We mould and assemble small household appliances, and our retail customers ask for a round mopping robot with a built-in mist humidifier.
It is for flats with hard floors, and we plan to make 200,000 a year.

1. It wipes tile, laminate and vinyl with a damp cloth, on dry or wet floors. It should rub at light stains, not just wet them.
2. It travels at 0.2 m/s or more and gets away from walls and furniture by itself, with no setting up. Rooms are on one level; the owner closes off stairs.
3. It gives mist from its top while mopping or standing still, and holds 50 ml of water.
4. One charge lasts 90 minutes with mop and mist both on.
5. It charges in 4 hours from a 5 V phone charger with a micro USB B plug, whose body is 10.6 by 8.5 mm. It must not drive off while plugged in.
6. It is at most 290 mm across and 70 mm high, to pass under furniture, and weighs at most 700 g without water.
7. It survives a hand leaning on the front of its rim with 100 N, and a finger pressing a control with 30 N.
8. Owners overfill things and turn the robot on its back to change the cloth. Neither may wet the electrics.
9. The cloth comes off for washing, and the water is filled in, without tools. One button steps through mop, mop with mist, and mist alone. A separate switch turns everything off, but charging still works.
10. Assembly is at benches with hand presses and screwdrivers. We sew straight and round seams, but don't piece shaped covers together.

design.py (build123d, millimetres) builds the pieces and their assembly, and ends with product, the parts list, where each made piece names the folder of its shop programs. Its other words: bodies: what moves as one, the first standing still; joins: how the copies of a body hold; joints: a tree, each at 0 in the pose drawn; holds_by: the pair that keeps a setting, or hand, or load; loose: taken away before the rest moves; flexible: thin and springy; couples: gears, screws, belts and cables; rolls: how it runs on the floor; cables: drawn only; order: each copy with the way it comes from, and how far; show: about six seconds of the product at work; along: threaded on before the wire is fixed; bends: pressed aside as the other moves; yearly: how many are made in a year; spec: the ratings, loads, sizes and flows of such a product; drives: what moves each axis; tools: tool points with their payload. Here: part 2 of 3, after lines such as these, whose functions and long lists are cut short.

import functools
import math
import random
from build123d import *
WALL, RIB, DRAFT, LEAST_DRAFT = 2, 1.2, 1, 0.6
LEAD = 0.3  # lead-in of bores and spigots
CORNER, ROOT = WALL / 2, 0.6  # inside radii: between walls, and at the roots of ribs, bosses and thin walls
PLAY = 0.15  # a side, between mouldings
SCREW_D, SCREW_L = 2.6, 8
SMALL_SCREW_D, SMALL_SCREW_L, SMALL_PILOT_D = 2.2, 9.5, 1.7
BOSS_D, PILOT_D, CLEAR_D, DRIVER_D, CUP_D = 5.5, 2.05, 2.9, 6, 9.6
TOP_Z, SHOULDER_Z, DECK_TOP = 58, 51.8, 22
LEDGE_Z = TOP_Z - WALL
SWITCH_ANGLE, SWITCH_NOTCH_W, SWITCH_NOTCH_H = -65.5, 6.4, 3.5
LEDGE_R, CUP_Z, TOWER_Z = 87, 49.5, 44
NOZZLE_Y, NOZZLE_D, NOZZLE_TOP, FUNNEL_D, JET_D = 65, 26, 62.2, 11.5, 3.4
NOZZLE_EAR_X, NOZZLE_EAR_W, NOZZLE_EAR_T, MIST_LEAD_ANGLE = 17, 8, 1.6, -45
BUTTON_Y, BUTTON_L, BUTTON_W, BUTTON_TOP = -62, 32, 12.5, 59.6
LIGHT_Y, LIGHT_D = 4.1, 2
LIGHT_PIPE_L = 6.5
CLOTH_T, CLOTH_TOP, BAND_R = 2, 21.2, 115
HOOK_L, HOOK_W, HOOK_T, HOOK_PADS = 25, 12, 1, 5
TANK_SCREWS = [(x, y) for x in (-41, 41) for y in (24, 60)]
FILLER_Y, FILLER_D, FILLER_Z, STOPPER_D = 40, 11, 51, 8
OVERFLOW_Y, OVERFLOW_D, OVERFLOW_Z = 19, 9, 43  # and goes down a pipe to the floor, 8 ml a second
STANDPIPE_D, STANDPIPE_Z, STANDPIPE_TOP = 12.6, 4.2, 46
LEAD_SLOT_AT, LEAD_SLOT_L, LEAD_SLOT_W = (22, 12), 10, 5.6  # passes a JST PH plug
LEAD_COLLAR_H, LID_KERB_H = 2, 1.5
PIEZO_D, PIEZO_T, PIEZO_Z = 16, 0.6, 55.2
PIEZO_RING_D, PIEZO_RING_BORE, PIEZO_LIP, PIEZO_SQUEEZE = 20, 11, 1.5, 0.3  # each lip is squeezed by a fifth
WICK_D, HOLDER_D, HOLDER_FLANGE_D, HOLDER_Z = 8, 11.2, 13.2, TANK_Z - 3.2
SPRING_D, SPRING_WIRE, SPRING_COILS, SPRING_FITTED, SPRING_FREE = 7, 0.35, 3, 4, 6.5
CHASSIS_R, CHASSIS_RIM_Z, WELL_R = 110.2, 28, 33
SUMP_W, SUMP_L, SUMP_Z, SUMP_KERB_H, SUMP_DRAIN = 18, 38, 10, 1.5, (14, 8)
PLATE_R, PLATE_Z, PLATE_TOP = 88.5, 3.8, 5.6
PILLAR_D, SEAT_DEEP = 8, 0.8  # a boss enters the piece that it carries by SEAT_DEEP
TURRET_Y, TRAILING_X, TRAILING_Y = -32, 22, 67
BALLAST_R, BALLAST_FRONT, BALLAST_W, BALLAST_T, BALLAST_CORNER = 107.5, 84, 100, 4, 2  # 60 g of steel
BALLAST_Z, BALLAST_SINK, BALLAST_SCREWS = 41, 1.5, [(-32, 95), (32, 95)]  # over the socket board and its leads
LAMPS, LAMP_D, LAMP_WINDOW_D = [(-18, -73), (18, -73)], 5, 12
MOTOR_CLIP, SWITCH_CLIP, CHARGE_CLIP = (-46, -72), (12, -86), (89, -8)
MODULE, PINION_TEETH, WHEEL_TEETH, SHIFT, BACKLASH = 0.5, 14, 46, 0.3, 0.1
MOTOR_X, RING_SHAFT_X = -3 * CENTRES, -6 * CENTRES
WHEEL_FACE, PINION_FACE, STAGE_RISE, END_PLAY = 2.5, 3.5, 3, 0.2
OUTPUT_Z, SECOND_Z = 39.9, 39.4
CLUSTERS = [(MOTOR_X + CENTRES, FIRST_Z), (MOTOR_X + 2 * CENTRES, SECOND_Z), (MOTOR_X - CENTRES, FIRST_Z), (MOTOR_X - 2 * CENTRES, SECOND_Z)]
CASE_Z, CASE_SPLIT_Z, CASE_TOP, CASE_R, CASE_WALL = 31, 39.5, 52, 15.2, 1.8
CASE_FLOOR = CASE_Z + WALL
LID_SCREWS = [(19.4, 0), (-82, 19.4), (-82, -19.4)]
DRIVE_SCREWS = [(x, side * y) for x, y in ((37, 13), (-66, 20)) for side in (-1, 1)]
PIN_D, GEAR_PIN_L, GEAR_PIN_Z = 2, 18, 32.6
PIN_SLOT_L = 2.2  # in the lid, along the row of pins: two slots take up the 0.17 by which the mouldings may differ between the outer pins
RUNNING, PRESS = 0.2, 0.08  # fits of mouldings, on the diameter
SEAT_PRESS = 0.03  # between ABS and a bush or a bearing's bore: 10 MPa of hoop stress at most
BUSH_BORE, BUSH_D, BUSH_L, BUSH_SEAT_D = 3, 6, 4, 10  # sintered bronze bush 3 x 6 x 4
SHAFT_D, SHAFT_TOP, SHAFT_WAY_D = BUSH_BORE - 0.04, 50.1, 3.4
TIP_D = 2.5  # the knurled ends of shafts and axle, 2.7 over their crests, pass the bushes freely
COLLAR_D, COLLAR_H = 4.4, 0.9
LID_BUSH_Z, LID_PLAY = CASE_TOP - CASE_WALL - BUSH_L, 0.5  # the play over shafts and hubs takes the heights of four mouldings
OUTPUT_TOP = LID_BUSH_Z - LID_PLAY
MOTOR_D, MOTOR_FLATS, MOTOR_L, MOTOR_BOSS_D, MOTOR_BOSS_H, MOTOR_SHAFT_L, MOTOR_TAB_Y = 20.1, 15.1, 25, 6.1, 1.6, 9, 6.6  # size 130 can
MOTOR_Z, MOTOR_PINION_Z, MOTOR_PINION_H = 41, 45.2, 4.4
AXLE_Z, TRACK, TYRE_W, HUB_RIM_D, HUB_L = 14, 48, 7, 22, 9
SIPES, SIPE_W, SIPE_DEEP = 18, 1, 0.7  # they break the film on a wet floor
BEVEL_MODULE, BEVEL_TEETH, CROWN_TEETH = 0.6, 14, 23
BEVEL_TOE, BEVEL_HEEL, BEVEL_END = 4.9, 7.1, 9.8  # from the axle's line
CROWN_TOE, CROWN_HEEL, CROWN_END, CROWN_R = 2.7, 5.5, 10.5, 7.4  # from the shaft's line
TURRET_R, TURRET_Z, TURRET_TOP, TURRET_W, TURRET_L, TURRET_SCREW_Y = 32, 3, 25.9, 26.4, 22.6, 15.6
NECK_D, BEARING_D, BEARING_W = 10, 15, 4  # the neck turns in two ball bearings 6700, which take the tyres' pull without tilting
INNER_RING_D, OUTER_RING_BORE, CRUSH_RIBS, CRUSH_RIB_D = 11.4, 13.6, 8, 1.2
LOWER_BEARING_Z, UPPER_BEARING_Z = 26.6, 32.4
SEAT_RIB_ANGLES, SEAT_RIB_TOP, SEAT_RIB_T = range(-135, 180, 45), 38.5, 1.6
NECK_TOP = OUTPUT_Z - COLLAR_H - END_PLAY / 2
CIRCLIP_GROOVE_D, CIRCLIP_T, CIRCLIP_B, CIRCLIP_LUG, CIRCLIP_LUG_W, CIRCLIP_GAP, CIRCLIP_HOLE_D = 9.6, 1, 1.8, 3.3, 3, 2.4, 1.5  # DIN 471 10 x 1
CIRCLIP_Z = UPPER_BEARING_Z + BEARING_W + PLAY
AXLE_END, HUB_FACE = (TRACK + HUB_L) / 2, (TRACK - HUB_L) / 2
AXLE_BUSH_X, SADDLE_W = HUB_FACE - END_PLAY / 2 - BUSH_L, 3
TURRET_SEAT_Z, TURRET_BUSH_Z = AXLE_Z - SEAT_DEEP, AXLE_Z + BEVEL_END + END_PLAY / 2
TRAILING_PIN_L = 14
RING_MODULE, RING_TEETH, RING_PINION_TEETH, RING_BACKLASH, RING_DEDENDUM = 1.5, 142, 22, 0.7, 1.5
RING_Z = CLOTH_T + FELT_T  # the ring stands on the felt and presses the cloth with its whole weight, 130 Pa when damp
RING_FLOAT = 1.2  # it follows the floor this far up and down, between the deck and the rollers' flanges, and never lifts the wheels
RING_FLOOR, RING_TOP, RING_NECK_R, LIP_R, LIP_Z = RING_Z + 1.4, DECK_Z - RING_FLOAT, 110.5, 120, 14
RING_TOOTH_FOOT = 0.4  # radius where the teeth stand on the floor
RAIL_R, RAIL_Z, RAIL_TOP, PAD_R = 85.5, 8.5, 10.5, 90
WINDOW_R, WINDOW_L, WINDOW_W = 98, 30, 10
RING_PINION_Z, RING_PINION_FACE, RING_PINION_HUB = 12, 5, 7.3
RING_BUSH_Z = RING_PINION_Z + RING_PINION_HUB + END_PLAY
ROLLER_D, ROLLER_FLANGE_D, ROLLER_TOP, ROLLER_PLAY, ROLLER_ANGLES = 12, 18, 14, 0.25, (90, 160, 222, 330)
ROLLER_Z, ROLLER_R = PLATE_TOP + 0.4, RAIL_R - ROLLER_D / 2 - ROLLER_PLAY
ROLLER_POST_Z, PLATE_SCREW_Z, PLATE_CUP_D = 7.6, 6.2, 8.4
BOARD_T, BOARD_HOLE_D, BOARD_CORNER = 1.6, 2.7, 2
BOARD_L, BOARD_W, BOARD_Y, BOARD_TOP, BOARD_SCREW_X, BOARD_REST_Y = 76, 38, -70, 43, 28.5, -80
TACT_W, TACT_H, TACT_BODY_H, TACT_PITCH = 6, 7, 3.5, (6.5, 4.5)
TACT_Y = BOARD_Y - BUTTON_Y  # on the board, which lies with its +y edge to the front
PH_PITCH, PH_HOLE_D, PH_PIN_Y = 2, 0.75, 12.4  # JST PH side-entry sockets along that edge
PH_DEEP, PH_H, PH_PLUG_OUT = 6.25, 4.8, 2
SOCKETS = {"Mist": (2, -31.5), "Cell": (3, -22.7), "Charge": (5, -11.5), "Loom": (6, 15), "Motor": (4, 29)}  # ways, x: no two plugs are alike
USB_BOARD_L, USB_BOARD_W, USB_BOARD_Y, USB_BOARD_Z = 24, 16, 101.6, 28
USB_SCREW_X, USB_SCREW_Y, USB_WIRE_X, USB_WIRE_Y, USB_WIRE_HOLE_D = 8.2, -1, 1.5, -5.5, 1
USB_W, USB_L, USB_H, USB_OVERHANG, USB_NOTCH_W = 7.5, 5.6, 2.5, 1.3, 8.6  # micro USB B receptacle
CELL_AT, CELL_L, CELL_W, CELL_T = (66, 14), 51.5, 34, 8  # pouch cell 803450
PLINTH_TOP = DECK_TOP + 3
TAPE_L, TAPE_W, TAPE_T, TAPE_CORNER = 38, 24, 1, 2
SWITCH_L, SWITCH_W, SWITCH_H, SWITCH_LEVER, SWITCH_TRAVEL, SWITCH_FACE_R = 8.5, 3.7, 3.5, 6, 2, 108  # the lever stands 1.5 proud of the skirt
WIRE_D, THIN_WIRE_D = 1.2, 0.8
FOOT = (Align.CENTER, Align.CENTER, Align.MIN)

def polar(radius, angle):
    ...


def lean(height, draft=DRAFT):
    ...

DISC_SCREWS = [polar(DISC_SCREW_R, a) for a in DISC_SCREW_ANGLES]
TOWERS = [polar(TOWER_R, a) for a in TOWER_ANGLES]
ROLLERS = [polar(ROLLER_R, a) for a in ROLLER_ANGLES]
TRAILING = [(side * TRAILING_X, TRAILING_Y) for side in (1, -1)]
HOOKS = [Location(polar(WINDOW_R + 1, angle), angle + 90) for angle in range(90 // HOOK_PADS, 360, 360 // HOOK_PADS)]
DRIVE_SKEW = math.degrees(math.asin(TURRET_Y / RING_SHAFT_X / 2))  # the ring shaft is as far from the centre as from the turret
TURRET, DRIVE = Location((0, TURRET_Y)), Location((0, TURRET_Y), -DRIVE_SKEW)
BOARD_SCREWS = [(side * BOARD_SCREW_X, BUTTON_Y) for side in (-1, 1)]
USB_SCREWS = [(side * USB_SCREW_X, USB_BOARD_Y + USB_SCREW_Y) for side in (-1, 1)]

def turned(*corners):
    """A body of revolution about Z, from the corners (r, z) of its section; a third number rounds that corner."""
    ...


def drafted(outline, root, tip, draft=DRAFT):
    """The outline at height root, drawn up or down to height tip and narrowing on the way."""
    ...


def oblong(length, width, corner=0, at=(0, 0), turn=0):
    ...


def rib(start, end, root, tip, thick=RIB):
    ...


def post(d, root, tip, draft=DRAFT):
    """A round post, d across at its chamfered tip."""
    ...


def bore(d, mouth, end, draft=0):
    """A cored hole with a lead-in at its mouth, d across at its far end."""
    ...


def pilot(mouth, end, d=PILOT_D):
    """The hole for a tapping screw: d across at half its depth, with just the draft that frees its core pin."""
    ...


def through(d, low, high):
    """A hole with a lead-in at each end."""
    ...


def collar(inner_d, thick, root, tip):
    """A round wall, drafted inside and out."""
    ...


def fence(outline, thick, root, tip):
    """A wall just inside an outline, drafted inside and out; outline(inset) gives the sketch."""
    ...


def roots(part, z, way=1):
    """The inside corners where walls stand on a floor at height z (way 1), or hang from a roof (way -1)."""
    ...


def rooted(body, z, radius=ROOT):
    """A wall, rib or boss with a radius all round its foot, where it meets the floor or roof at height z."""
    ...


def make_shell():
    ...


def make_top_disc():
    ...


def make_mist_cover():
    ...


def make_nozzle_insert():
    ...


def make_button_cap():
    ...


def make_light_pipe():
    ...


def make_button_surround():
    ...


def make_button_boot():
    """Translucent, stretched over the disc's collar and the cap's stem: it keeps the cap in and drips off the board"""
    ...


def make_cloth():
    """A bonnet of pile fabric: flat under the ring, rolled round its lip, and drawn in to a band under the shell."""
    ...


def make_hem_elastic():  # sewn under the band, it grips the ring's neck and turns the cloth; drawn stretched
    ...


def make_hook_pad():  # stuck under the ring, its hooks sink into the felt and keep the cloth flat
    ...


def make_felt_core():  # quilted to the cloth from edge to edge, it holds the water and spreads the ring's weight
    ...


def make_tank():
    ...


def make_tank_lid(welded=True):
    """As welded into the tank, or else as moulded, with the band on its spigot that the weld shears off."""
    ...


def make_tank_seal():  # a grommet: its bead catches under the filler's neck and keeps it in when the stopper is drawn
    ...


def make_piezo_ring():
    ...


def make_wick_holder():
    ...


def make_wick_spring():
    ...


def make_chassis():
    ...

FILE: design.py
def make_base_plate():
    cup_top = ROLLER_POST_Z + SEAT_DEEP
    with BuildPart() as plate:
        with BuildSketch(Plane.XY.offset(PLATE_Z)):
            Circle(PLATE_R)
            with Locations(TURRET):
                Circle(WELL_R, mode=Mode.SUBTRACT)
            with Locations(*TRAILING):
                RectangleRounded(TYRE_W + 2, 25, 1.5, mode=Mode.SUBTRACT)
            with Locations(*LAMPS):
                Circle(LAMP_WINDOW_D / 2, mode=Mode.SUBTRACT)
            with Locations((0, OVERFLOW_Y)):
                Circle((STANDPIPE_D + RIB) / 2 + LEAD, mode=Mode.SUBTRACT)
        extrude(amount=PLATE_TOP - PLATE_Z)
        # Kerbs stiffen the edge and the turret's opening; the outer one stops short of rollers and wheels
        add(collar(2 * (RAIL_R - 2.4), RIB, PLATE_TOP, RAIL_TOP - 1.5))
        with Locations(*[(x, y, PLATE_TOP) for x, y in ROLLERS]):
            Cone(ROLLER_FLANGE_D / 2 + 1, ROLLER_FLANGE_D / 2 + 2, 4, align=FOOT, mode=Mode.SUBTRACT)
        add(drafted(oblong(2 * TRAILING_X + 2 * HUB_L, 30, at=(0, TRAILING_Y + 10)), RAIL_TOP, PLATE_TOP), mode=Mode.SUBTRACT)
        with Locations(TURRET):
            add(collar(2 * WELL_R, RIB, PLATE_TOP, SUMP_Z - WALL - 0.4))
        # Cups that take the chassis's posts, carry the rollers and sink the screws' heads
        with Locations(*ROLLERS):
            add(post(PLATE_CUP_D, PLATE_TOP, cup_top))
            add(bore(BOSS_D + PLAY, cup_top, ROLLER_POST_Z), mode=Mode.SUBTRACT)
            add(bore(DRIVER_D - 0.4, PLATE_Z, PLATE_SCREW_Z, LEAST_DRAFT), mode=Mode.SUBTRACT)
            add(bore(CLEAR_D, PLATE_SCREW_Z, ROLLER_POST_Z), mode=Mode.SUBTRACT)
        # Posts under the trailing axles
        with Locations(*TRAILING):
            for side in (-1, 1):
                add(rib((side * (HUB_L / 2 + 1.7), -4), (side * (HUB_L / 2 + 1.7), 4), PLATE_TOP, AXLE_Z - PIN_D / 2, 1.6))
    return plate.part


def make_ballast():  # it presses the trailing tyres to a wet floor
    with BuildPart() as ballast:
        with BuildSketch() as outline:
            Circle(BALLAST_R)
            with Locations((0, BALLAST_FRONT)):
                Rectangle(BALLAST_W, BALLAST_R, align=(Align.CENTER, Align.MIN), mode=Mode.INTERSECT)
            fillet(outline.vertices(), BALLAST_CORNER)
            with Locations(*BALLAST_SCREWS):
                Circle(CLEAR_D / 2, mode=Mode.SUBTRACT)
        extrude(amount=BALLAST_T)
        with Locations(*[(x, y, BALLAST_T) for x, y in BALLAST_SCREWS]):
            Cylinder(DRIVER_D / 2, 2 * BALLAST_SINK, mode=Mode.SUBTRACT)
    return ballast.part


# Gears


def flank(module, teeth, shift, backlash, steps):
    """Points (radius, angle from the tooth's middle) on a 20 degree involute flank, from root to tip."""
    pitch, pressure = module * teeth / 2, math.radians(20)
    base, root, tip = pitch * math.cos(pressure), pitch + module * (shift - 1.25), pitch + module * (shift + 1)
    involute = lambda angle: math.tan(angle) - angle
    half = (module * (math.pi / 2 + 2 * shift * math.tan(pressure)) - backlash / 2) / (2 * pitch) + involute(pressure)
    start = max(base, root)
    radii = [root] * (root < base) + [start + (tip - start) * k / steps for k in range(steps + 1)]
    return [(r, math.degrees(half - involute(math.acos(min(base / r, 1))))) for r in radii]


@functools.cache
def spur_outline(module, teeth, shift=0, backlash=BACKLASH):
    """A spur gear with a tooth on +x."""
    side = flank(module, teeth, shift, backlash, 2)
    with BuildSketch() as outline:
        with BuildLine(mode=Mode.PRIVATE) as tooth:
            for way in (-1, 1):
                points = [polar(r, way * a) for r, a in side]
                ThreePointArc(*points[-3:])
                if len(points) > 3:
                    Line(*points[:2])
            (root, root_angle), (tip, tip_angle) = side[0], side[-1]
            Line(polar(tip, -tip_angle), polar(tip, tip_angle))
            Line(polar(root, root_angle), polar(root, 360 / teeth - root_angle))
        make_face([edge.rotate(Axis.Z, 360 * k / teeth) for k in range(teeth) for edge in tooth.edges()])
    return outline.sketch


def bevel_teeth(teeth, mate, toe, heel):
    """A straight bevel gear between two planes, with its apex at the origin and a tooth on +x."""
    cone = math.atan2(teeth, mate)
    pitch = BEVEL_MODULE * teeth / 2
    back, distance = pitch / math.cos(cone), pitch / math.sin(cone)
    side = [(math.tan(cone + math.atan2(r - back, distance)), a / math.cos(cone)) for r, a in flank(BEVEL_MODULE, teeth / math.cos(cone), 0, 0.7 * BACKLASH, 3)]
    tooth = [(slope, -a) for slope, a in side] + side[::-1]
    with BuildPart() as gear:
        for z in (toe, heel):
            with BuildSketch(Plane.XY.offset(z)):
                Polygon(*[polar(slope * z, 360 * k / teeth + a) for k in range(teeth) for slope, a in tooth], align=None)
        loft(ruled=True)
    return gear.part


def make_motor_pinion():
    with BuildPart() as pinion:
        extrude(spur_outline(MODULE, PINION_TEETH, SHIFT), MOTOR_PINION_H)
        add(through(PIN_D - PRESS, 0, MOTOR_PINION_H), mode=Mode.SUBTRACT)
    return pinion.part


def make_cluster_gear():
    with BuildPart() as gear:
        extrude(spur_outline(MODULE, PINION_TEETH, SHIFT), PINION_FACE)
        extrude(Pos(0, 0, PINION_FACE) * spur_outline(MODULE, WHEEL_TEETH, -SHIFT), WHEEL_FACE)
        add(through(PIN_D + PLAY, 0, PINION_FACE + WHEEL_FACE), mode=Mode.SUBTRACT)
    return gear.part


def make_output_gear():  # pressed down to its shaft's collar; the hub keeps the lid's bush in its seat
    top = OUTPUT_TOP - OUTPUT_Z
    with BuildPart() as gear:
        extrude(spur_outline(MODULE, WHEEL_TEETH, -SHIFT), WHEEL_FACE)
        add(post(SHAFT_D + 2.6, WHEEL_FACE, top))
        add(through(SHAFT_D - PRESS, 0, top), mode=Mode.SUBTRACT)
    return gear.part


def make_bevel_pinion():
    with BuildPart() as pinion:
        add(bevel_teeth(BEVEL_TEETH, CROWN_TEETH, BEVEL_TOE, BEVEL_HEEL))
        add(post(TIP_D + 3.6, BEVEL_HEEL, BEVEL_END))
        add(through(TIP_D - PRESS, BEVEL_TOE, BEVEL_END), mode=Mode.SUBTRACT)
    return pinion.part


def make_crown_wheel():
    with BuildPart() as crown:
        add(bevel_teeth(CROWN_TEETH, BEVEL_TEETH, CROWN_TOE, CROWN_HEEL))
        Cylinder(CROWN_R, 2 * CROWN_END, mode=Mode.INTERSECT)
        with Locations((0, 0, CROWN_HEEL)):
            Cylinder(CROWN_R + 0.1, 1, align=FOOT)
        add(turned((2.6, CROWN_HEEL + 1), (2.7, CROWN_TOE + WALL), (4.2, CROWN_TOE + WALL), (CROWN_R - 1.6, CROWN_HEEL + 1)), mode=Mode.SUBTRACT)
        add(post(SHAFT_D + 3, CROWN_TOE + WALL, CROWN_END))
        add(through(SHAFT_D - PRESS, CROWN_TOE, CROWN_END), mode=Mode.SUBTRACT)
    return crown.part


def make_ring_pinion():
    rim, hub = RING_MODULE * (RING_PINION_TEETH / 2 - 1.25) - 1.8, TIP_D / 2 + 2.2
    with BuildPart() as pinion:
        extrude(spur_outline(RING_MODULE, RING_PINION_TEETH, 0, RING_BACKLASH), RING_PINION_FACE)
        add(turned((hub, WALL), (rim - 0.2, WALL, ROOT), (rim, RING_PINION_FACE), (hub, RING_PINION_FACE)), mode=Mode.SUBTRACT)
        add(post(2 * hub + 0.1, WALL, RING_PINION_HUB))
        add(through(TIP_D - PRESS, 0, RING_PINION_HUB), mode=Mode.SUBTRACT)
    return pinion.part


def rod_section(d, length, end):
    return [(0, 0), (d / 2 - end, 0), (d / 2, end), (d / 2, length - end), (d / 2 - end, length), (0, length)]


def rod(d, length, end=0.2):
    return turned(*rod_section(d, length, end))


def tip_section(end, shoulder):
    """A stepped end, from the axis to the journal; the lead-in of the gear or hub stops on its shoulder."""
    way, step = math.copysign(1, shoulder - end), (SHAFT_D - TIP_D) / 2
    start = shoulder - way * (LEAD - PRESS / 2)
    return [(0, end), (TIP_D / 2 - LEAD, end), (TIP_D / 2, end + way * LEAD), (TIP_D / 2, start), (SHAFT_D / 2, start + way * step)]


def collar_section(face):
    return [(SHAFT_D / 2, face - COLLAR_H), (COLLAR_D / 2, face - COLLAR_H), (COLLAR_D / 2, face), (SHAFT_D / 2, face)]


def shaft_section(end, shoulder):
    """An upright shaft, knurled on its tip and above its collar, between the journals."""
    return [*tip_section(end, shoulder), *collar_section(OUTPUT_Z), (SHAFT_D / 2, SHAFT_TOP - LEAD), (SHAFT_D / 2 - LEAD, SHAFT_TOP), (0, SHAFT_TOP)]


def axle_section():
    return [*tip_section(-AXLE_END, -HUB_FACE), *collar_section(CROWN_TOE), *tip_section(AXLE_END, HUB_FACE)[::-1]]


def make_drive_shaft():
    return turned(*shaft_section(AXLE_Z + BEVEL_TOE, AXLE_Z + BEVEL_END))


def make_ring_shaft():
    return turned(*shaft_section(RING_PINION_Z, RING_PINION_Z + RING_PINION_HUB))


def make_axle():
    """Knurled under the crown wheel and both hubs. The locked pair holds the turret straight against the mop's 0.2 N of drag:
    it lets go at 0.7 N on a wet floor (friction 0.4) and 1.7 N on a dry one, when a tyre slips and the drive shaft's torque swings the turret."""
    return turned(*axle_section())


# Gearbox


def case_outline(inset):
    return oblong(2 * (CASE_R - inset) - RING_SHAFT_X, 2 * (CASE_R - inset), CASE_R, at=(RING_SHAFT_X / 2, 0))


def case_ears(places, width):
    """Lugs from the gearbox's middle line out to its screws."""
    with BuildSketch() as ears:
        for x, y in places:
            SlotCenterPoint((x, y / 2) if y else (x / 2, 0), (x, y), width)
    return ears.sketch


def motor_outline(grow):
    """The section of a size 130 can."""
    with BuildSketch() as outline:
        Circle(MOTOR_D / 2 + grow)
        Rectangle(2 * MOTOR_D, MOTOR_FLATS + 2 * grow, mode=Mode.INTERSECT)
    return outline.sketch


def motor_room():
    """The can's socket, with every corner rounded."""
    with BuildPart() as room:
        add(drafted(motor_outline(0.25), CASE_Z, MOTOR_Z + 2 * PLAY))
        fillet(room.edges() - room.faces().sort_by(Axis.Z)[0].edges(), CORNER)
    return room.part


def bearing_seat(mouth, floor):
    """A drafted seat, whose crush ribs take up the moulding's scatter without straining the boss."""
    with BuildPart() as seat:
        add(bore(BEARING_D + PLAY, mouth, floor, LEAST_DRAFT))
        with PolarLocations((BEARING_D - PRESS + CRUSH_RIB_D) / 2, CRUSH_RIBS):
            add(post(CRUSH_RIB_D, floor, mouth + math.copysign(2 * LEAD, floor - mouth), 0), mode=Mode.SUBTRACT)
    return seat.part


def shaft_way(low):
    """The room of an upright shaft, from its lower bush up to the face that carries its collar."""
    return turned((0, low), (SHAFT_WAY_D / 2 + lean(NECK_TOP - low, LEAST_DRAFT), low), (SHAFT_WAY_D / 2, NECK_TOP), (0, NECK_TOP))


def make_gearbox_base():
    with BuildPart() as base:
        with BuildSketch(Plane.XY.offset(CASE_Z)):
            add(case_outline(-CORNER - 0.2))
            Circle(WELL_R + WALL)
            add(case_ears(DRIVE_SCREWS + LID_SCREWS, 8))
            with Locations(*DRIVE_SCREWS):
                Circle(CLEAR_D / 2, mode=Mode.SUBTRACT)
        extrude(amount=WALL)
        add(turned((WELL_R - RIB, CASE_Z), (WELL_R, CASE_Z), (WELL_R - LEAD, CASE_Z - 1.2), (WELL_R - RIB, CASE_Z - 1.2)))  # pilot in the well
        add(fence(case_outline, CASE_WALL, CASE_FLOOR, CASE_SPLIT_Z))
        fillet(roots(base.part, CASE_FLOOR), CORNER)
        # Seats of the turret's two bearings, with a shoulder between them and ribs out to the well's rim
        top = UPPER_BEARING_Z + BEARING_W
        for angle in SEAT_RIB_ANGLES:
            add(rooted(rib(polar(BEARING_D / 2 + WALL - 0.5, angle), polar(WELL_R + WALL - 0.8, angle), CASE_FLOOR, SEAT_RIB_TOP, SEAT_RIB_T), CASE_FLOOR))
        add(rooted(post(BEARING_D + 2 * WALL, CASE_FLOOR, top), CASE_FLOOR, CORNER))
        add(rooted(post(BEARING_D + 2 * WALL, CASE_Z, LOWER_BEARING_Z), CASE_Z, CORNER))
        add(bearing_seat(top, UPPER_BEARING_Z), mode=Mode.SUBTRACT)
        add(bearing_seat(LOWER_BEARING_Z, LOWER_BEARING_Z + BEARING_W), mode=Mode.SUBTRACT)
        add(post(OUTER_RING_BORE, top, LOWER_BEARING_Z), mode=Mode.SUBTRACT)
        # Bosses for the lid
        with Locations(*LID_SCREWS):
            add(rooted(post(BOSS_D, CASE_FLOOR, CASE_SPLIT_Z + 0.8), CASE_FLOOR))
            add(pilot(CASE_SPLIT_Z + 0.8, CASE_FLOOR), mode=Mode.SUBTRACT)
        # Bearing of the ring shaft, whose spigot goes through the deck
        with Locations((RING_SHAFT_X, 0)):
            add(rooted(post(SHAFT_WAY_D + 3.6, CASE_FLOOR, NECK_TOP), CASE_FLOOR))
            add(rooted(post(BUSH_SEAT_D, CASE_Z, RING_BUSH_Z), CASE_Z, CORNER))
            add(bore(BUSH_D - SEAT_PRESS, RING_BUSH_Z, RING_BUSH_Z + BUSH_L), mode=Mode.SUBTRACT)
            add(shaft_way(RING_BUSH_Z + BUSH_L), mode=Mode.SUBTRACT)
        for x, z in CLUSTERS:
            with Locations((x, 0)):
                add(rooted(post(4.8, CASE_FLOOR, z - END_PLAY), CASE_FLOOR))
                add(bore(PIN_D, z - END_PLAY, GEAR_PIN_Z, LEAST_DRAFT), mode=Mode.SUBTRACT)
        # Socket of the motor
        with Locations(Location((MOTOR_X, 0), 90)):
            add(rooted(drafted(motor_outline(1.9), CASE_FLOOR, MOTOR_Z + WALL), CASE_FLOOR))
            add(motor_room(), mode=Mode.SUBTRACT)
            add(bore(MOTOR_BOSS_D + PLAY, MOTOR_Z + 2 * PLAY, MOTOR_Z + WALL), mode=Mode.SUBTRACT)
    return base.part


def pin_slot(mouth):
    """The lid's seat of a gear pin: close across the row, where the teeth drive, and with room along it."""
    end = GEAR_PIN_Z + GEAR_PIN_L + 0.1
    with BuildPart() as slot:
        for z, grow in ((mouth, LEAD), (mouth + LEAD, lean(end - mouth, LEAST_DRAFT)), (end, 0)):
            with BuildSketch(Plane.XY.offset(z)):
                SlotOverall(PIN_SLOT_L + 2 * grow, PIN_D + 2 * grow)
        loft(ruled=True)
    return slot.part


def make_gearbox_lid():
    roof, ear_top = CASE_TOP - CASE_WALL, CASE_SPLIT_Z + 0.8 + CASE_WALL
    with BuildPart() as lid:
        add(drafted(case_outline(0), CASE_SPLIT_Z, CASE_TOP))
        fillet(lid.faces().sort_by(Axis.Z)[-1].edges(), CORNER + CASE_WALL)
        extrude(Pos(0, 0, CASE_SPLIT_Z) * case_ears(LID_SCREWS, 8.4), ear_top - CASE_SPLIT_Z)
        add(drafted(case_outline(CASE_WALL), CASE_SPLIT_Z, roof), mode=Mode.SUBTRACT)
        fillet(roots(lid.part, roof, -1), CORNER)
        with Locations(*LID_SCREWS):  # the base's bosses enter the ears and locate the lid
            add(bore(BOSS_D + PLAY, CASE_SPLIT_Z, CASE_SPLIT_Z + 0.8), mode=Mode.SUBTRACT)
            add(bore(CLEAR_D, ear_top, CASE_SPLIT_Z), mode=Mode.SUBTRACT)
        pins = [(x, z + PINION_FACE + WHEEL_FACE + END_PLAY) for x, z in CLUSTERS]
        add([Pos(x, 0) * post(4.6, roof, mouth) for x, mouth in pins])
        with Locations((0, 0), (RING_SHAFT_X, 0)):
            add(post(BUSH_SEAT_D, roof, LID_BUSH_Z))
        fillet(roots(lid.part, roof, -1), ROOT)
        add([Pos(x, 0) * pin_slot(mouth) for x, mouth in pins], mode=Mode.SUBTRACT)
        with Locations((0, 0), (RING_SHAFT_X, 0)):
            add(bore(BUSH_D - SEAT_PRESS, LID_BUSH_Z, roof), mode=Mode.SUBTRACT)
        add(bore(SHAFT_WAY_D, roof, SHAFT_TOP + LID_PLAY), mode=Mode.SUBTRACT)
        with Locations((MOTOR_X, 0)):  # the motor's shaft runs free, also when the can rides up in its socket
            add(bore(SHAFT_WAY_D, roof, MOTOR_Z + 2 * PLAY + MOTOR_SHAFT_L + LID_PLAY), mode=Mode.SUBTRACT)
        with Locations((RING_SHAFT_X, 0)):  # an anvil backs the shaft through this hole while its pinion is pressed on
            add(through(SHAFT_WAY_D, roof, CASE_TOP), mode=Mode.SUBTRACT)
    return lid.part


# Turret and wheels

TURRET_SCREWS = [(0, -TURRET_SCREW_Y), (0, TURRET_SCREW_Y)]


def turret_outline(inset):
    return oblong(TURRET_W - 2 * inset, TURRET_L - 2 * inset, 3.5 - inset)


def along_axle(d, start, end):
    with BuildPart() as way:
        with Locations(((start + end) / 2, 0, AXLE_Z)):
            Cylinder(d / 2, abs(end - start), rotation=(0, 90, 0))
    return way.part


def axle_way():
    """The axle's room, and the split seats of its two bushes."""
    return [along_axle(SHAFT_WAY_D + 0.6, -HUB_FACE, HUB_FACE), *[along_axle(BUSH_D - SEAT_PRESS, side * AXLE_BUSH_X, side * HUB_FACE) for side in (-1, 1)]]


def make_turret_top():
    roof, seat, arm = TURRET_TOP - WALL, TURRET_SEAT_Z, HUB_FACE - 0.4
    with BuildPart() as top:
        add(along_axle(BUSH_SEAT_D, -arm, arm))
        split(bisect_by=Plane.XY.offset(AXLE_Z))
        add(rib((-arm + 0.5, 0), (arm - 0.5, 0), AXLE_Z + BUSH_D / 2, AXLE_Z + 9, 1.6))
        add(drafted(turret_outline(0), AXLE_Z, TURRET_TOP))
        fillet(top.faces().sort_by(Axis.Z)[-1].edges(), 2.5)
        with Locations(*TURRET_SCREWS):
            add(post(BOSS_D, AXLE_Z, AXLE_Z + 7.5))
            add(post(BOSS_D, AXLE_Z, seat))
        add(rib((0, 1.5 - TURRET_SCREW_Y), (0, TURRET_SCREW_Y - 1.5), AXLE_Z, AXLE_Z + 7, 1.6))
        with Locations(*TURRET_SCREWS):
            add(pilot(seat, AXLE_Z + 6.2), mode=Mode.SUBTRACT)
        add(drafted(turret_outline(WALL), AXLE_Z, roof), mode=Mode.SUBTRACT)
        fillet(roots(top.part, roof, -1), CORNER)
        add(axle_way(), mode=Mode.SUBTRACT)
        # The neck, with a shoulder for the lower bearing's inner ring and a groove for the circlip
        r, shoulder, groove, over = (NECK_D + SEAT_PRESS) / 2, INNER_RING_D / 2, CIRCLIP_GROOVE_D / 2, CIRCLIP_Z + CIRCLIP_T + 0.1
        add(turned((0, TURRET_TOP), (shoulder, TURRET_TOP), (shoulder, LOWER_BEARING_Z), (r, LOWER_BEARING_Z), (r, CIRCLIP_Z), (groove, CIRCLIP_Z), (groove, over),
                   (r - 0.04, over), (r - 0.04, NECK_TOP - LEAD), (r - 0.04 - LEAD, NECK_TOP), (0, NECK_TOP)))
        fillet(roots(top.part, TURRET_TOP), ROOT)
        add(bore(BUSH_D - SEAT_PRESS, TURRET_BUSH_Z, TURRET_BUSH_Z + BUSH_L), mode=Mode.SUBTRACT)
        add(shaft_way(TURRET_BUSH_Z + BUSH_L), mode=Mode.SUBTRACT)
    return top.part


def make_turret_bottom():
    floor, seat = TURRET_Z + 1.8, TURRET_SEAT_Z
    with BuildPart() as bottom:
        with BuildSketch(Plane.XY.offset(TURRET_Z)):
            Circle(TURRET_R)
            with Locations((-TRACK / 2, 0), (TRACK / 2, 0)):
                RectangleRounded(TYRE_W + 1.6, 23, 1.5, mode=Mode.SUBTRACT)
        extrude(amount=floor - TURRET_Z)
        add(fence(lambda inset: turret_outline(inset - 0.1), WALL + 0.2, floor, AXLE_Z))
        fillet(roots(bottom.part, floor), CORNER)
        for side in (-1, 1):  # saddles under the axle's bushes
            add(rooted(drafted(oblong(SADDLE_W, BUSH_SEAT_D, at=(side * (AXLE_BUSH_X + BUSH_L / 2), 0)), floor, AXLE_Z, LEAST_DRAFT), floor))
        with Locations(*TURRET_SCREWS):
            add(rooted(post(CUP_D - 0.6, floor, AXLE_Z), floor))
            add(bore(BOSS_D + PLAY, AXLE_Z, seat), mode=Mode.SUBTRACT)
            add(bore(DRIVER_D - 0.4, TURRET_Z, seat - WALL, DRAFT), mode=Mode.SUBTRACT)
            add(bore(CLEAR_D, seat - WALL, seat), mode=Mode.SUBTRACT)
        add(axle_way(), mode=Mode.SUBTRACT)
    return bottom.part


def hub(bore_d):
    rim, half = HUB_RIM_D / 2, TYRE_W / 2
    side = [(0, HUB_L / 2), (2.7, HUB_L / 2), (2.8, 0.9, ROOT), (rim - 1.7, 0.9, ROOT), (rim - 1.6, half), (rim - LEAD, half), (rim, half - LEAD), (rim, 0.8), (rim + 0.6, 0.5)]
    with BuildPart() as wheel:
        add(turned(*side, *[(r, -z, *radius) for r, z, *radius in side[::-1]]))
        add(through(bore_d, -HUB_L / 2, HUB_L / 2), mode=Mode.SUBTRACT)
    return wheel.part


def make_drive_hub():
    return hub(TIP_D - PRESS)


def make_idle_hub():
    return hub(PIN_D + RUNNING)


def make_tyre():
    seat, half = HUB_RIM_D / 2 - 0.25, TYRE_W / 2  # stretched over the hub and its ridge
    side = [(seat + 0.7, 0.5), (seat, 0.85), (seat, half), (AXLE_Z - 0.8, half), (AXLE_Z, half - 0.8)]
    with BuildPart() as tyre:
        add(turned(*side, *[(r, -z) for r, z in side[::-1]]))
        with PolarLocations(AXLE_Z, SIPES, start_angle=180 / SIPES):
            Box(2 * SIPE_DEEP, SIPE_W, TYRE_W, mode=Mode.SUBTRACT)
    return tyre.part


# Mop ring


def make_mop_ring():
    pitch, neck = RING_MODULE * RING_TEETH / 2, RING_NECK_R
    root, tip = pitch + RING_DEDENDUM * RING_MODULE, pitch - 0.9 * RING_MODULE
    half = lambda r: RING_MODULE * math.pi / 4 - RING_BACKLASH / 4 + (r - pitch) * math.tan(math.radians(20)) + 0.05
    with BuildPart() as ring:
        add(turned((RAIL_R, RAIL_Z), (PAD_R - 0.3, RAIL_Z, ROOT), (PAD_R, RING_Z), (neck + 1, RING_Z), (LIP_R, LIP_Z - 1), (LIP_R, LIP_Z), (LIP_R - 1, LIP_Z), (neck + 1.3, RING_FLOOR + 0.5, ROOT),
                   (neck + 0.2, RING_FLOOR + 0.5, ROOT), (neck, RING_TOP - 0.4), (neck - 0.4, RING_TOP), (root + 0.15, RING_TOP), (root, RING_FLOOR), (PAD_R + 1.4, RING_FLOOR, ROOT),
                   (PAD_R + 1.2, RAIL_TOP), (RAIL_R + 0.03, RAIL_TOP)))
        with PolarLocations(WINDOW_R, 2 * HOOK_PADS):  # windows between the hook pads let the felt dry
            add(drafted(oblong(WINDOW_L, WINDOW_W, WINDOW_W, turn=90), RING_Z, RING_FLOOR), mode=Mode.SUBTRACT)
        with BuildSketch(mode=Mode.PRIVATE) as tooth:  # at this size the involute is straight
            Polygon((tip, -half(tip)), (root + 0.5, -half(root + 0.5)), (root + 0.5, half(root + 0.5)), (tip, half(tip)), align=None)
        with PolarLocations(0, RING_TEETH, start_angle=180 / RING_TEETH):
            add(rooted(drafted(tooth.sketch, RING_FLOOR, RING_PINION_Z + RING_PINION_FACE + 0.6, LEAST_DRAFT), RING_FLOOR, RING_TOOTH_FOOT))
    return ring.part


def make_ring_roller():  # its barrel centres the ring, and its flange catches the ring when the robot is lifted
    r, flange, top = ROLLER_D / 2, ROLLER_FLANGE_D / 2, RAIL_Z - RING_FLOAT
    with BuildPart() as roller:
        add(turned((0, ROLLER_Z), (flange - LEAD, ROLLER_Z), (flange, ROLLER_Z + LEAD), (flange, top), (r + 0.02, top), (r - 0.05, ROLLER_TOP - 1), (r - 1, ROLLER_TOP), (0, ROLLER_TOP)))
        add(bore(PLATE_CUP_D + 0.6, ROLLER_Z, ROLLER_POST_Z + SEAT_DEEP), mode=Mode.SUBTRACT)
        add(through(BOSS_D + 2 * PLAY, ROLLER_POST_Z + SEAT_DEEP, ROLLER_TOP), mode=Mode.SUBTRACT)
    return roller.part


# Boards

TACT_PINS = [(x * TACT_PITCH[0] / 2, y * TACT_PITCH[1] / 2) for x in (-1, 1) for y in (-1, 1)]


def ph_pins(ways):
    return [(k - (ways - 1) / 2) * PH_PITCH for k in range(ways)]


def make_main_board():
    with BuildPart() as board:
        with BuildSketch():
            RectangleRounded(BOARD_L, BOARD_W, BOARD_CORNER)
            with Locations((-BOARD_SCREW_X, TACT_Y), (BOARD_SCREW_X, TACT_Y)):
                Circle(BOARD_HOLE_D / 2, mode=Mode.SUBTRACT)
            with Locations(*[(x, TACT_Y + y) for x, y in TACT_PINS]):
                Circle(0.55, mode=Mode.SUBTRACT)
            with Locations(*[(x + pin, PH_PIN_Y) for ways, x in SOCKETS.values() for pin in ph_pins(ways)]):
                Circle(PH_HOLE_D / 2, mode=Mode.SUBTRACT)
        extrude(amount=BOARD_T)
    return board.part


def make_socket_board():
    with BuildPart() as board:
        with BuildSketch():
            RectangleRounded(USB_BOARD_L, USB_BOARD_W, BOARD_CORNER)
            with Locations((-USB_SCREW_X, USB_SCREW_Y), (USB_SCREW_X, USB_SCREW_Y)):
                Circle(BOARD_HOLE_D / 2, mode=Mode.SUBTRACT)
            with Locations((-USB_WIRE_X, USB_WIRE_Y), (USB_WIRE_X, USB_WIRE_Y)):
                Circle(USB_WIRE_HOLE_D / 2, mode=Mode.SUBTRACT)
        extrude(amount=BOARD_T)
    return board.part


def make_cell_tape():
    with BuildPart() as tape:
        with BuildSketch():
            RectangleRounded(TAPE_L, TAPE_W, TAPE_CORNER)
        extrude(amount=TAPE_T)
    return tape.part


# Bought parts


def tapping_screw(d, length, head_d, head_h):
    with BuildPart() as screw:
        add(turned((0, -length), (0.1 * d, -length), (d / 2, 0.8 * d - length), (d / 2, 0), (head_d / 2, 0), (head_d / 2, 0.58 * head_h), (head_d / 3, head_h), (0, head_h)))
        with Locations((0, 0, head_h)):
            Box(d, 0.22 * d, head_h, mode=Mode.SUBTRACT)
            Box(0.22 * d, d, head_h, mode=Mode.SUBTRACT)
    return screw.part


def make_screw():
    return tapping_screw(SCREW_D, SCREW_L, 4.9, 2.16)


def make_nozzle_screw():
    return tapping_screw(SMALL_SCREW_D, SMALL_SCREW_L, 4.2, 1.83)


def make_gear_pin():
    return rod(PIN_D, GEAR_PIN_L)


def make_trailing_pin():
    return rod(PIN_D, TRAILING_PIN_L)

def make_shaft_bush():
    with BuildPart() as bush:
        Cylinder(BUSH_D / 2, BUSH_L, align=FOOT)
        Cylinder(BUSH_BORE / 2, BUSH_L, align=FOOT, mode=Mode.SUBTRACT)
        chamfer(bush.edges().filter_by(GeomType.CIRCLE), 0.2)
    return bush.part


def bearing_ring(inner_d, outer_d):
    with BuildPart() as ring:
        Cylinder(outer_d / 2, BEARING_W, align=FOOT)
        Cylinder(inner_d / 2, BEARING_W, align=FOOT, mode=Mode.SUBTRACT)
        chamfer(ring.edges().filter_by(GeomType.CIRCLE), 0.15)
    return ring.part


def make_bearing_inner_ring():
    return bearing_ring(NECK_D, INNER_RING_D)


def make_bearing_outer_ring():  # with the balls and their shields, which lie back from its faces
    with BuildPart() as ring:
        add(bearing_ring(OUTER_RING_BORE, BEARING_D))
        add(turned((INNER_RING_D / 2 + 0.05, LEAD), (BEARING_D / 2 - LEAD, LEAD), (BEARING_D / 2 - LEAD, BEARING_W - LEAD), (INNER_RING_D / 2 + 0.05, BEARING_W - LEAD)))
    return ring.part


def make_turret_clip():
    inner, across = CIRCLIP_GROOVE_D / 2, (CIRCLIP_GAP + CIRCLIP_LUG_W) / 2
    down = math.sqrt((inner + CIRCLIP_LUG - CIRCLIP_HOLE_D) ** 2 - across ** 2)
    with BuildPart() as clip:
        with BuildSketch() as flat:
            with Locations((0, 0.2 * CIRCLIP_B)):
                Circle(inner + 0.8 * CIRCLIP_B)
            with Locations((-across, -0.6 * inner), (across, -0.6 * inner)):
                Rectangle(CIRCLIP_LUG_W, inner + CIRCLIP_LUG, align=(Align.CENTER, Align.MAX))
            Circle(inner + CIRCLIP_LUG, mode=Mode.INTERSECT)
            Circle(inner, mode=Mode.SUBTRACT)
            Rectangle(CIRCLIP_GAP, inner + 2 * CIRCLIP_LUG, align=(Align.CENTER, Align.MAX), mode=Mode.SUBTRACT)
            fillet(flat.vertices(), 0.15 * CIRCLIP_B)
            with Locations((-across, -down), (across, -down)):
                Circle(CIRCLIP_HOLE_D / 2, mode=Mode.SUBTRACT)
        extrude(amount=CIRCLIP_T)
    return clip.part


def make_motor():
    with BuildPart() as motor:
        extrude(motor_outline(0), 5 - MOTOR_L)
        fillet(motor.faces().sort_by(Axis.Z)[-1].edges(), 0.9)
        extrude(Pos(0, 0, -MOTOR_L) * motor_outline(-0.5), 5)  # plastic end cap
        Cylinder(MOTOR_BOSS_D / 2, MOTOR_BOSS_H, align=FOOT)
        Cylinder(PIN_D / 2 + 0.02, 2 * MOTOR_BOSS_H + 2, mode=Mode.SUBTRACT)
        with Locations((0, 0, -MOTOR_L - 1.5)):
            Cylinder(MOTOR_BOSS_D / 2, 1.5, align=FOOT)  # rear bearing
        with Locations((-MOTOR_TAB_Y, 0, -MOTOR_L - 3), (MOTOR_TAB_Y, 0, -MOTOR_L - 3)):
            Box(0.4, 2, 3, align=FOOT)  # terminals
    return motor.part


def make_motor_shaft():
    with BuildPart() as shaft:
        with Locations((0, 0, -2.5)):
            add(rod(PIN_D, MOTOR_SHAFT_L + 2.5))
    return shaft.part


def make_cell():
    with BuildPart() as cell:
        with Locations((-2.25, 0, 0)):
            Box(CELL_L - 4.5, CELL_W, CELL_T, align=FOOT)
        fillet(cell.edges().filter_by(Axis.X), 2.4)
        with Locations((CELL_L / 2 - 2.25, 0, CELL_T / 2)):
            Box(4.5, CELL_W - 1.5, 3.6)  # protection board and thermistor, under tape
    return cell.part


def make_piezo_disc():
    return turned((0, 0), (PIEZO_D / 2, 0), (PIEZO_D / 2, PIEZO_T), (3.9, PIEZO_T), (3.9, 0.15), (0, 0.15))


def make_wick():
    return rod(WICK_D, PIEZO_Z - HOLDER_Z - RIB - SPRING_FITTED)


def make_violet_lamp():
    with BuildPart() as lamp:
        Cylinder(LAMP_D / 2, 8.6, align=FOOT)
        fillet(lamp.edges().sort_by(Axis.Z)[-1], LAMP_D / 2 - 0.01)
        Cylinder(2.9, 1, align=FOOT)
        with Locations((-1.25, 0, -4), (1.25, 0, -4)):
            Box(0.5, 0.5, 4, align=FOOT)
    return lamp.part


def make_side_switch():
    with BuildPart() as body:
        Box(SWITCH_L, SWITCH_W, SWITCH_H, align=FOOT)
        with Locations((0, 0, SWITCH_H)):
            Box(SWITCH_TRAVEL + 2.2, 1.7, 2, mode=Mode.SUBTRACT)
        with Locations(*[(x, 0, -1.2) for x in (-2.5, 0, 2.5)]):
            Box(0.6, 0.4, 4)
    return body.part


def make_side_switch_lever():
    with BuildPart() as lever:
        with Locations((-SWITCH_TRAVEL / 2, 0, SWITCH_H - 0.95)):
            Box(2, 1.5, SWITCH_LEVER + 0.95, align=FOOT)
    return lever.part


def make_tact_switch():
    with BuildPart() as body:
        Box(TACT_W, TACT_W, TACT_BODY_H, align=FOOT)
        with Locations((0, 0, TACT_BODY_H)):
            Cylinder(1.85, 2.6, mode=Mode.SUBTRACT)
        with Locations(*[(x, y, -3.5) for x, y in TACT_PINS]):
            Box(0.6, 0.7, 4.8, align=FOOT)
    return body.part


def make_tact_plunger():
    with BuildPart() as plunger:
        with Locations((0, 0, TACT_BODY_H - 0.8)):
            add(rod(3.5, TACT_H - TACT_BODY_H + 0.8))
    return plunger.part


def ph_socket(ways):
    """JST PH side-entry header: pins on y = 0, mouth toward +y, a slot in its roof for the plug's key."""
    wide = (ways - 1) * PH_PITCH + 3.9
    with BuildPart() as socket:
        with Locations((0, (PH_DEEP - 1.35) / 2, 0)):
            Box(wide, PH_DEEP + 1.35, PH_H, align=FOOT)
        with Locations((0, PH_DEEP - 2.4, 0.5)):
            Box(wide - 1, 4.8, PH_H - 1, align=FOOT, mode=Mode.SUBTRACT)
            Box(1.2, 4.8, PH_H, align=FOOT, mode=Mode.SUBTRACT)
        with Locations(*[(x, 0, -3.4) for x in ph_pins(ways)]):
            Box(0.5, 0.5, 3.4, align=FOOT)
    return socket.part


def ph_plug(ways):
    wide = (ways - 1) * PH_PITCH + 2.94
    with BuildPart() as plug:
        with Locations((0, PH_DEEP - 2.4, 0.52)):
            Box(wide, 4.8, PH_H - 1.04, align=FOOT)
            Box(1, 4.8, PH_H - 0.6, align=FOOT)  # key
        with Locations((0, PH_DEEP + PH_PLUG_OUT / 2, 0.2)):
            Box(wide + 0.9, PH_PLUG_OUT, PH_H - 0.4, align=FOOT)
    return plug.part


def make_mist_socket():
    return ph_socket(SOCKETS["Mist"][0])


def make_mist_plug():
    return ph_plug(SOCKETS["Mist"][0])


def make_cell_socket():
    return ph_socket(SOCKETS["Cell"][0])


def make_cell_plug():
    return ph_plug(SOCKETS["Cell"][0])


def make_charge_socket():
    return ph_socket(SOCKETS["Charge"][0])


def make_charge_plug():
    return ph_plug(SOCKETS["Charge"][0])


def make_loom_socket():
    return ph_socket(SOCKETS["Loom"][0])


def make_loom_plug():
    return ph_plug(SOCKETS["Loom"][0])


def make_motor_socket():
    return ph_socket(SOCKETS["Motor"][0])


def make_motor_plug():
    return ph_plug(SOCKETS["Motor"][0])


def make_usb_socket():  # micro USB B: the mouth is 6.9 x 1.85
    with BuildPart() as socket:
        with Locations((0, -USB_L / 2, 0)):
            Box(USB_W, USB_L, USB_H, align=FOOT)
        with BuildSketch(Plane.XZ):
            Polygon((-2.7, 0.3), (2.7, 0.3), (3.45, 1.05), (3.45, 2.15), (-3.45, 2.15), (-3.45, 1.05), align=None)
            with Locations((0, 1.55)):
                Rectangle(5, 0.6, mode=Mode.SUBTRACT)
        extrude(amount=3.6, mode=Mode.SUBTRACT)
    return socket.part


# Places


def meshed(driver_turn, way):
    """How far a wheel stands turned when it meshes a pinion that lies opposite the direction way."""
    return way + 180 + (180 + (way - driver_turn) * PINION_TEETH) / WHEEL_TEETH


def train(way):
    first = meshed(0, way)
    second = meshed(first, way)
    return first, second, meshed(second, way)


DRIVE_TURNS, MOP_TURNS = train(0), train(180)
CLUSTER_TURNS = DRIVE_TURNS[:2] + MOP_TURNS[:2]
ALONG_X, HEAD_DOWN = Rot(0, 90, 0), Rot(180, 0, 0)
WHEEL_PLACES = [Pos(x, y, AXLE_Z) * ALONG_X for x, y in [(-TRACK / 2, TURRET_Y), (TRACK / 2, TURRET_Y), *TRAILING]]
ON_AXLE = TURRET * Pos(0, 0, AXLE_Z) * ALONG_X
BUSHES = [*[DRIVE * Pos(x, 0, z) for x, z in ((0, TURRET_BUSH_Z), (RING_SHAFT_X, RING_BUSH_Z), (0, LID_BUSH_Z), (RING_SHAFT_X, LID_BUSH_Z))],
          *[ON_AXLE * Pos(0, 0, x) for x in (-AXLE_BUSH_X - BUSH_L, AXLE_BUSH_X)]]
BEARINGS = [TURRET * Pos(0, 0, z) for z in (LOWER_BEARING_Z, UPPER_BEARING_Z)]
RING_PINION_TURN = DRIVE_SKEW * (2 - RING_TEETH / RING_PINION_TEETH)
ON_BOARD = Location((0, BOARD_Y, BOARD_TOP), 180)
SOCKET_PLACES = {name: ON_BOARD * Pos(x, PH_PIN_Y) for name, (ways, x) in SOCKETS.items()}
SWITCH_PLACE = Location(Plane((*polar(SWITCH_FACE_R - SWITCH_H, SWITCH_ANGLE), DECK_TOP + SWITCH_W / 2), x_dir=polar(1, SWITCH_ANGLE + 90), z_dir=polar(1, SWITCH_ANGLE)))
SCREW_PLACES = {
    "turret": [TURRET * Pos(x, y, TURRET_SEAT_Z - WALL) * HEAD_DOWN for x, y in TURRET_SCREWS],
    "gearbox": [DRIVE * Pos(x, y, CASE_SPLIT_Z + 0.8 + CASE_WALL) for x, y in LID_SCREWS],
    "drive": [DRIVE * Pos(x, y, CASE_FLOOR) for x, y in DRIVE_SCREWS],
    "socket board": [Pos(x, y, USB_BOARD_Z + BOARD_T) for x, y in USB_SCREWS],
    "ballast": [Pos(x, y, BALLAST_Z + BALLAST_T - BALLAST_SINK) for x, y in BALLAST_SCREWS],
    "main board": [Pos(x, y, BOARD_TOP) for x, y in BOARD_SCREWS],
    "tank": [Pos(x, y, CUP_Z) for x, y in TANK_SCREWS],
    "disc": [Pos(x, y, CUP_Z - WALL) * HEAD_DOWN for x, y in DISC_SCREWS],
    "shell": [Pos(x, y, TOWER_Z - WALL) * HEAD_DOWN for x, y in TOWERS],
    "base plate": [Pos(x, y, PLATE_SCREW_Z) * HEAD_DOWN for x, y in ROLLERS],
}

if __name__ == "__main__":
    screw, nozzle_screw, gear_pin, trailing_pin = make_screw(), make_nozzle_screw(), make_gear_pin(), make_trailing_pin()
    cluster_gear, output_gear, ring_roller = make_cluster_gear(), make_output_gear(), make_ring_roller()
    drive_hub, idle_hub, tyre = make_drive_hub(), make_idle_hub(), make_tyre()
    violet_lamp, shaft_bush, hook_pad = make_violet_lamp(), make_shaft_bush(), make_hook_pad()
    bearing_inner_ring, bearing_outer_ring = make_bearing_inner_ring(), make_bearing_outer_ring()
    assembly = Compound(children=[
        Location() * make_chassis(),  # Chassis-1
        Location() * make_base_plate(),  # Base plate-1
        Location((0, 0, BALLAST_Z)) * make_ballast(),  # Ballast-1
        Location() * make_shell(),  # Shell-1
        Location() * make_top_disc(),  # Top disc-1
        Location() * make_mist_cover(),  # Mist cover-1
        Location((0, NOZZLE_Y, 0)) * make_nozzle_insert(),  # Nozzle insert-1
        Location((0, BUTTON_Y, 0)) * make_button_cap(),  # Button cap-1
        Location((0, BUTTON_Y + LIGHT_Y, BUTTON_TOP - LIGHT_PIPE_L)) * make_light_pipe(),  # Light pipe-1
        Location((0, BUTTON_Y, 0)) * make_button_surround(),  # Button surround-1
        Location((0, BUTTON_Y, 0)) * make_button_boot(),  # Button boot-1
        Location() * make_cloth(),  # Cloth-1
        Location() * make_hem_elastic(),  # Hem elastic-1
        Location((0, 0, CLOTH_T)) * make_felt_core(),  # Felt core-1
        Location() * make_mop_ring(),  # Mop ring-1
        *[place * Pos(0, 0, RING_Z - HOOK_T) * hook_pad for place in HOOKS],  # Hook pad
        *[Location((x, y, 0)) * ring_roller for x, y in ROLLERS],  # Ring roller
        Location() * make_tank(),  # Tank-1
        Location() * make_tank_lid(),  # Tank lid-1
        Location((0, FILLER_Y, 0)) * make_tank_seal(),  # Tank seal-1
        Location((0, NOZZLE_Y, 0)) * make_wick_holder(),  # Wick holder-1
        Location((0, NOZZLE_Y, HOLDER_Z + RIB)) * make_wick_spring(),  # Wick spring-1
        Location((0, NOZZLE_Y, HOLDER_Z + RIB + SPRING_FITTED)) * make_wick(),  # Wick-1
        Location((0, NOZZLE_Y, PIEZO_Z - PIEZO_LIP)) * make_piezo_ring(),  # Piezo ring-1
        Location((0, NOZZLE_Y, PIEZO_Z)) * make_piezo_disc(),  # Piezo disc-1
        *[Location((side * NOZZLE_EAR_X, NOZZLE_Y, LEDGE_Z + NOZZLE_EAR_T)) * nozzle_screw for side in (-1, 1)],  # Nozzle screw
        DRIVE * make_gearbox_base(),  # Gearbox base-1
        DRIVE * make_gearbox_lid(),  # Gearbox lid-1
        DRIVE * Location((MOTOR_X, 0, MOTOR_Z), 90) * make_motor(),  # Motor-1
        DRIVE * Location((MOTOR_X, 0, MOTOR_Z), 90) * make_motor_shaft(),  # Motor shaft-1
        DRIVE * Location((MOTOR_X, 0, MOTOR_PINION_Z)) * make_motor_pinion(),  # Motor pinion-1
        *[DRIVE * Location((x, 0, GEAR_PIN_Z)) * gear_pin for x, z in CLUSTERS],  # Gear pin
        *[DRIVE * Location((x, 0, z), turn) * cluster_gear for (x, z), turn in zip(CLUSTERS, CLUSTER_TURNS)],  # Cluster gear
        DRIVE * Location((0, 0, OUTPUT_Z), DRIVE_TURNS[2]) * output_gear,  # Output gear-1
        DRIVE * Location((RING_SHAFT_X, 0, OUTPUT_Z), MOP_TURNS[2]) * output_gear,  # Output gear-2
        DRIVE * Location((RING_SHAFT_X, 0, 0)) * make_ring_shaft(),  # Ring shaft-1
        DRIVE * Location((RING_SHAFT_X, 0, RING_PINION_Z), RING_PINION_TURN) * make_ring_pinion(),  # Ring pinion-1
        TURRET * make_drive_shaft(),  # Drive shaft-1
        TURRET * Location((0, 0, AXLE_Z)) * make_bevel_pinion(),  # Bevel pinion-1
        TURRET * make_turret_top(),  # Turret top-1
        TURRET * make_turret_bottom(),  # Turret bottom-1
        *[place * shaft_bush for place in BUSHES],  # Shaft bush
        *[place * bearing_inner_ring for place in BEARINGS],  # Bearing inner ring
        *[place * bearing_outer_ring for place in BEARINGS],  # Bearing outer ring
        TURRET * Location((0, 0, CIRCLIP_Z)) * make_turret_clip(),  # Turret clip-1
        ON_AXLE * make_axle(),  # Axle-1
        ON_AXLE * make_crown_wheel(),  # Crown wheel-1
        *[place * drive_hub for place in WHEEL_PLACES[:2]],  # Drive hub
        *[place * idle_hub for place in WHEEL_PLACES[2:]],  # Idle hub
        *[place * tyre for place in WHEEL_PLACES],  # Tyre
        *[place * Pos(0, 0, -TRAILING_PIN_L / 2) * trailing_pin for place in WHEEL_PLACES[2:]],  # Trailing pin
        ON_BOARD * Pos(0, 0, -BOARD_T) * make_main_board(),  # Main board-1
        ON_BOARD * Pos(0, TACT_Y) * make_tact_switch(),  # Tact switch-1
        ON_BOARD * Pos(0, TACT_Y) * make_tact_plunger(),  # Tact plunger-1
        SOCKET_PLACES["Mist"] * make_mist_socket(),  # Mist socket-1
        SOCKET_PLACES["Mist"] * make_mist_plug(),  # Mist plug-1
        SOCKET_PLACES["Cell"] * make_cell_socket(),  # Cell socket-1
        SOCKET_PLACES["Cell"] * make_cell_plug(),  # Cell plug-1
        SOCKET_PLACES["Charge"] * make_charge_socket(),  # Charge socket-1
        SOCKET_PLACES["Charge"] * make_charge_plug(),  # Charge plug-1
        SOCKET_PLACES["Loom"] * make_loom_socket(),  # Loom socket-1
        SOCKET_PLACES["Loom"] * make_loom_plug(),  # Loom plug-1
        SOCKET_PLACES["Motor"] * make_motor_socket(),  # Motor socket-1
        SOCKET_PLACES["Motor"] * make_motor_plug(),  # Motor plug-1
        Location((0, USB_BOARD_Y, USB_BOARD_Z)) * make_socket_board(),  # Socket board-1
        Location((0, USB_BOARD_Y + USB_BOARD_W / 2 + USB_OVERHANG, USB_BOARD_Z + BOARD_T)) * make_usb_socket(),  # USB socket-1
        Location((*CELL_AT, PLINTH_TOP), -90) * make_cell_tape(),  # Cell tape-1
        Location((*CELL_AT, PLINTH_TOP + TAPE_T), -90) * make_cell(),  # Cell-1
        SWITCH_PLACE * make_side_switch(),  # Side switch-1
        SWITCH_PLACE * make_side_switch_lever(),  # Side switch lever-1
        *[Location((x, y, DECK_TOP + 1)) * HEAD_DOWN * violet_lamp for x, y in LAMPS],  # Violet lamp
        *[place * screw for places in SCREW_PLACES.values() for place in places],  # Screw
    ])


def wire(corners, colour, d=WIRE_D):
    """A wire on the frame along these corners, each rounded to three and a half diameters."""
    points = [Vector(corner) for corner in corners]
    ways = [(b - a).normalized() for a, b in zip(points, points[1:])]
    marks = [(points[0], ways[0])]
    for corner, before, after in zip(points[1:], ways, ways[1:]):
        back = 3.5 * d * math.tan(math.radians(before.get_angle(after)) / 2)
        marks += [(corner - before * back, before), (corner + after * back, after)] if back > 0.2 else [(corner, after)]
    marks.append((points[-1], ways[-1]))
    return {"d": d, "finish": colour + " plastic", "through": [["frame", [round(v, 2) for v in at], [round(v, 3) for v in way]] for at, way in marks]}


# Every lead stays on the chassis and is plugged in the open, before the top goes on
PLUG_Y, PLUG_Z, LOW = BOARD_Y - PH_PIN_Y - PH_DEEP - PH_PLUG_OUT, BOARD_TOP + PH_H / 2, DECK_TOP + 2.5
DROP_Y, RUN_Y = PLUG_Y - 5, SWITCH_CLIP[1]


def from_plug(name, pin, down_to=LOW):
    """Out of the plug's pin (0 is the leftmost), and down in front of the board."""
    ways, x = SOCKETS[name]
    x = ph_pins(ways)[pin] - x
    return x, [(x, PLUG_Y, PLUG_Z), (x, DROP_Y, PLUG_Z), (x, DROP_Y, down_to)]


def on_drive(x, y, z):
    return tuple((DRIVE * Pos(x, y, z)).position)


def motor_wire(side):
    (x, way), clip, z = from_plug("Motor", 3 * (side > 0)), MOTOR_CLIP[0] + side * 0.8, MOTOR_Z - MOTOR_L - 3.55
    way += [(x, RUN_Y + side, LOW), (clip, MOTOR_CLIP[1] - 7, LOW), (clip, MOTOR_CLIP[1] + 7, LOW)]
    pit, drop = MOTOR_X + side * 0.8, 4.5 - SUMP_L / 2
    return way + [on_drive(pit, drop - 12, LOW), on_drive(pit, drop, LOW), on_drive(pit, drop, z), on_drive(MOTOR_X + side * 0.6, side * MOTOR_TAB_Y + 0.4, z)]


def lamp_wire(n, side):
    (lamp, y), z = LAMPS[n], DECK_TOP + 15
    (x, way), leg = from_plug("Loom", 2 * n + (side > 0), z), lamp + side * 1.25
    return way + [(x, RUN_Y - side, z), (leg, RUN_Y - side, z)] * n + [(leg, y, z), (leg, y, DECK_TOP + 4.5)]


def switch_wire(side):
    (x, way), y = from_plug("Loom", 4 + (side > 0)), RUN_Y - side
    start, end = (SWITCH_PLACE * Pos(1.25 - side * 1.25, 0, z) for z in (-11, -3.2))
    return way + [(x, y, LOW), (SWITCH_CLIP[0] + 10, y, LOW), (31, y + 6, LOW), tuple(start.position), tuple(end.position)]


def mist_wire(side):
    z, over, low, (slot, y) = LEDGE_Z + THIN_WIRE_D / 2, LEDGE_Z + LEAD_COLLAR_H + 0.6, DECK_TOP + 16, LEAD_SLOT_AT
    start = Location((0, NOZZLE_Y), MIST_LEAD_ANGLE) * Pos(PIEZO_D / 2 - 0.2, side * 0.6, z)
    (x, way), slot = from_plug("Mist", side > 0, low), slot + side * 0.6
    loop = [(x, RUN_Y, low), (46 + side, -70, low), (46 + side, -20, low), (slot, y - 10, low - 6), (slot, y, low - 6)]  # drip loop
    return way + loop + [(slot, y, over), (slot, y + 8, over), (slot, y + 16, z), (slot, NOZZLE_Y - LEAD_SLOT_AT[0] + side * 0.25, z), tuple(start.position)]
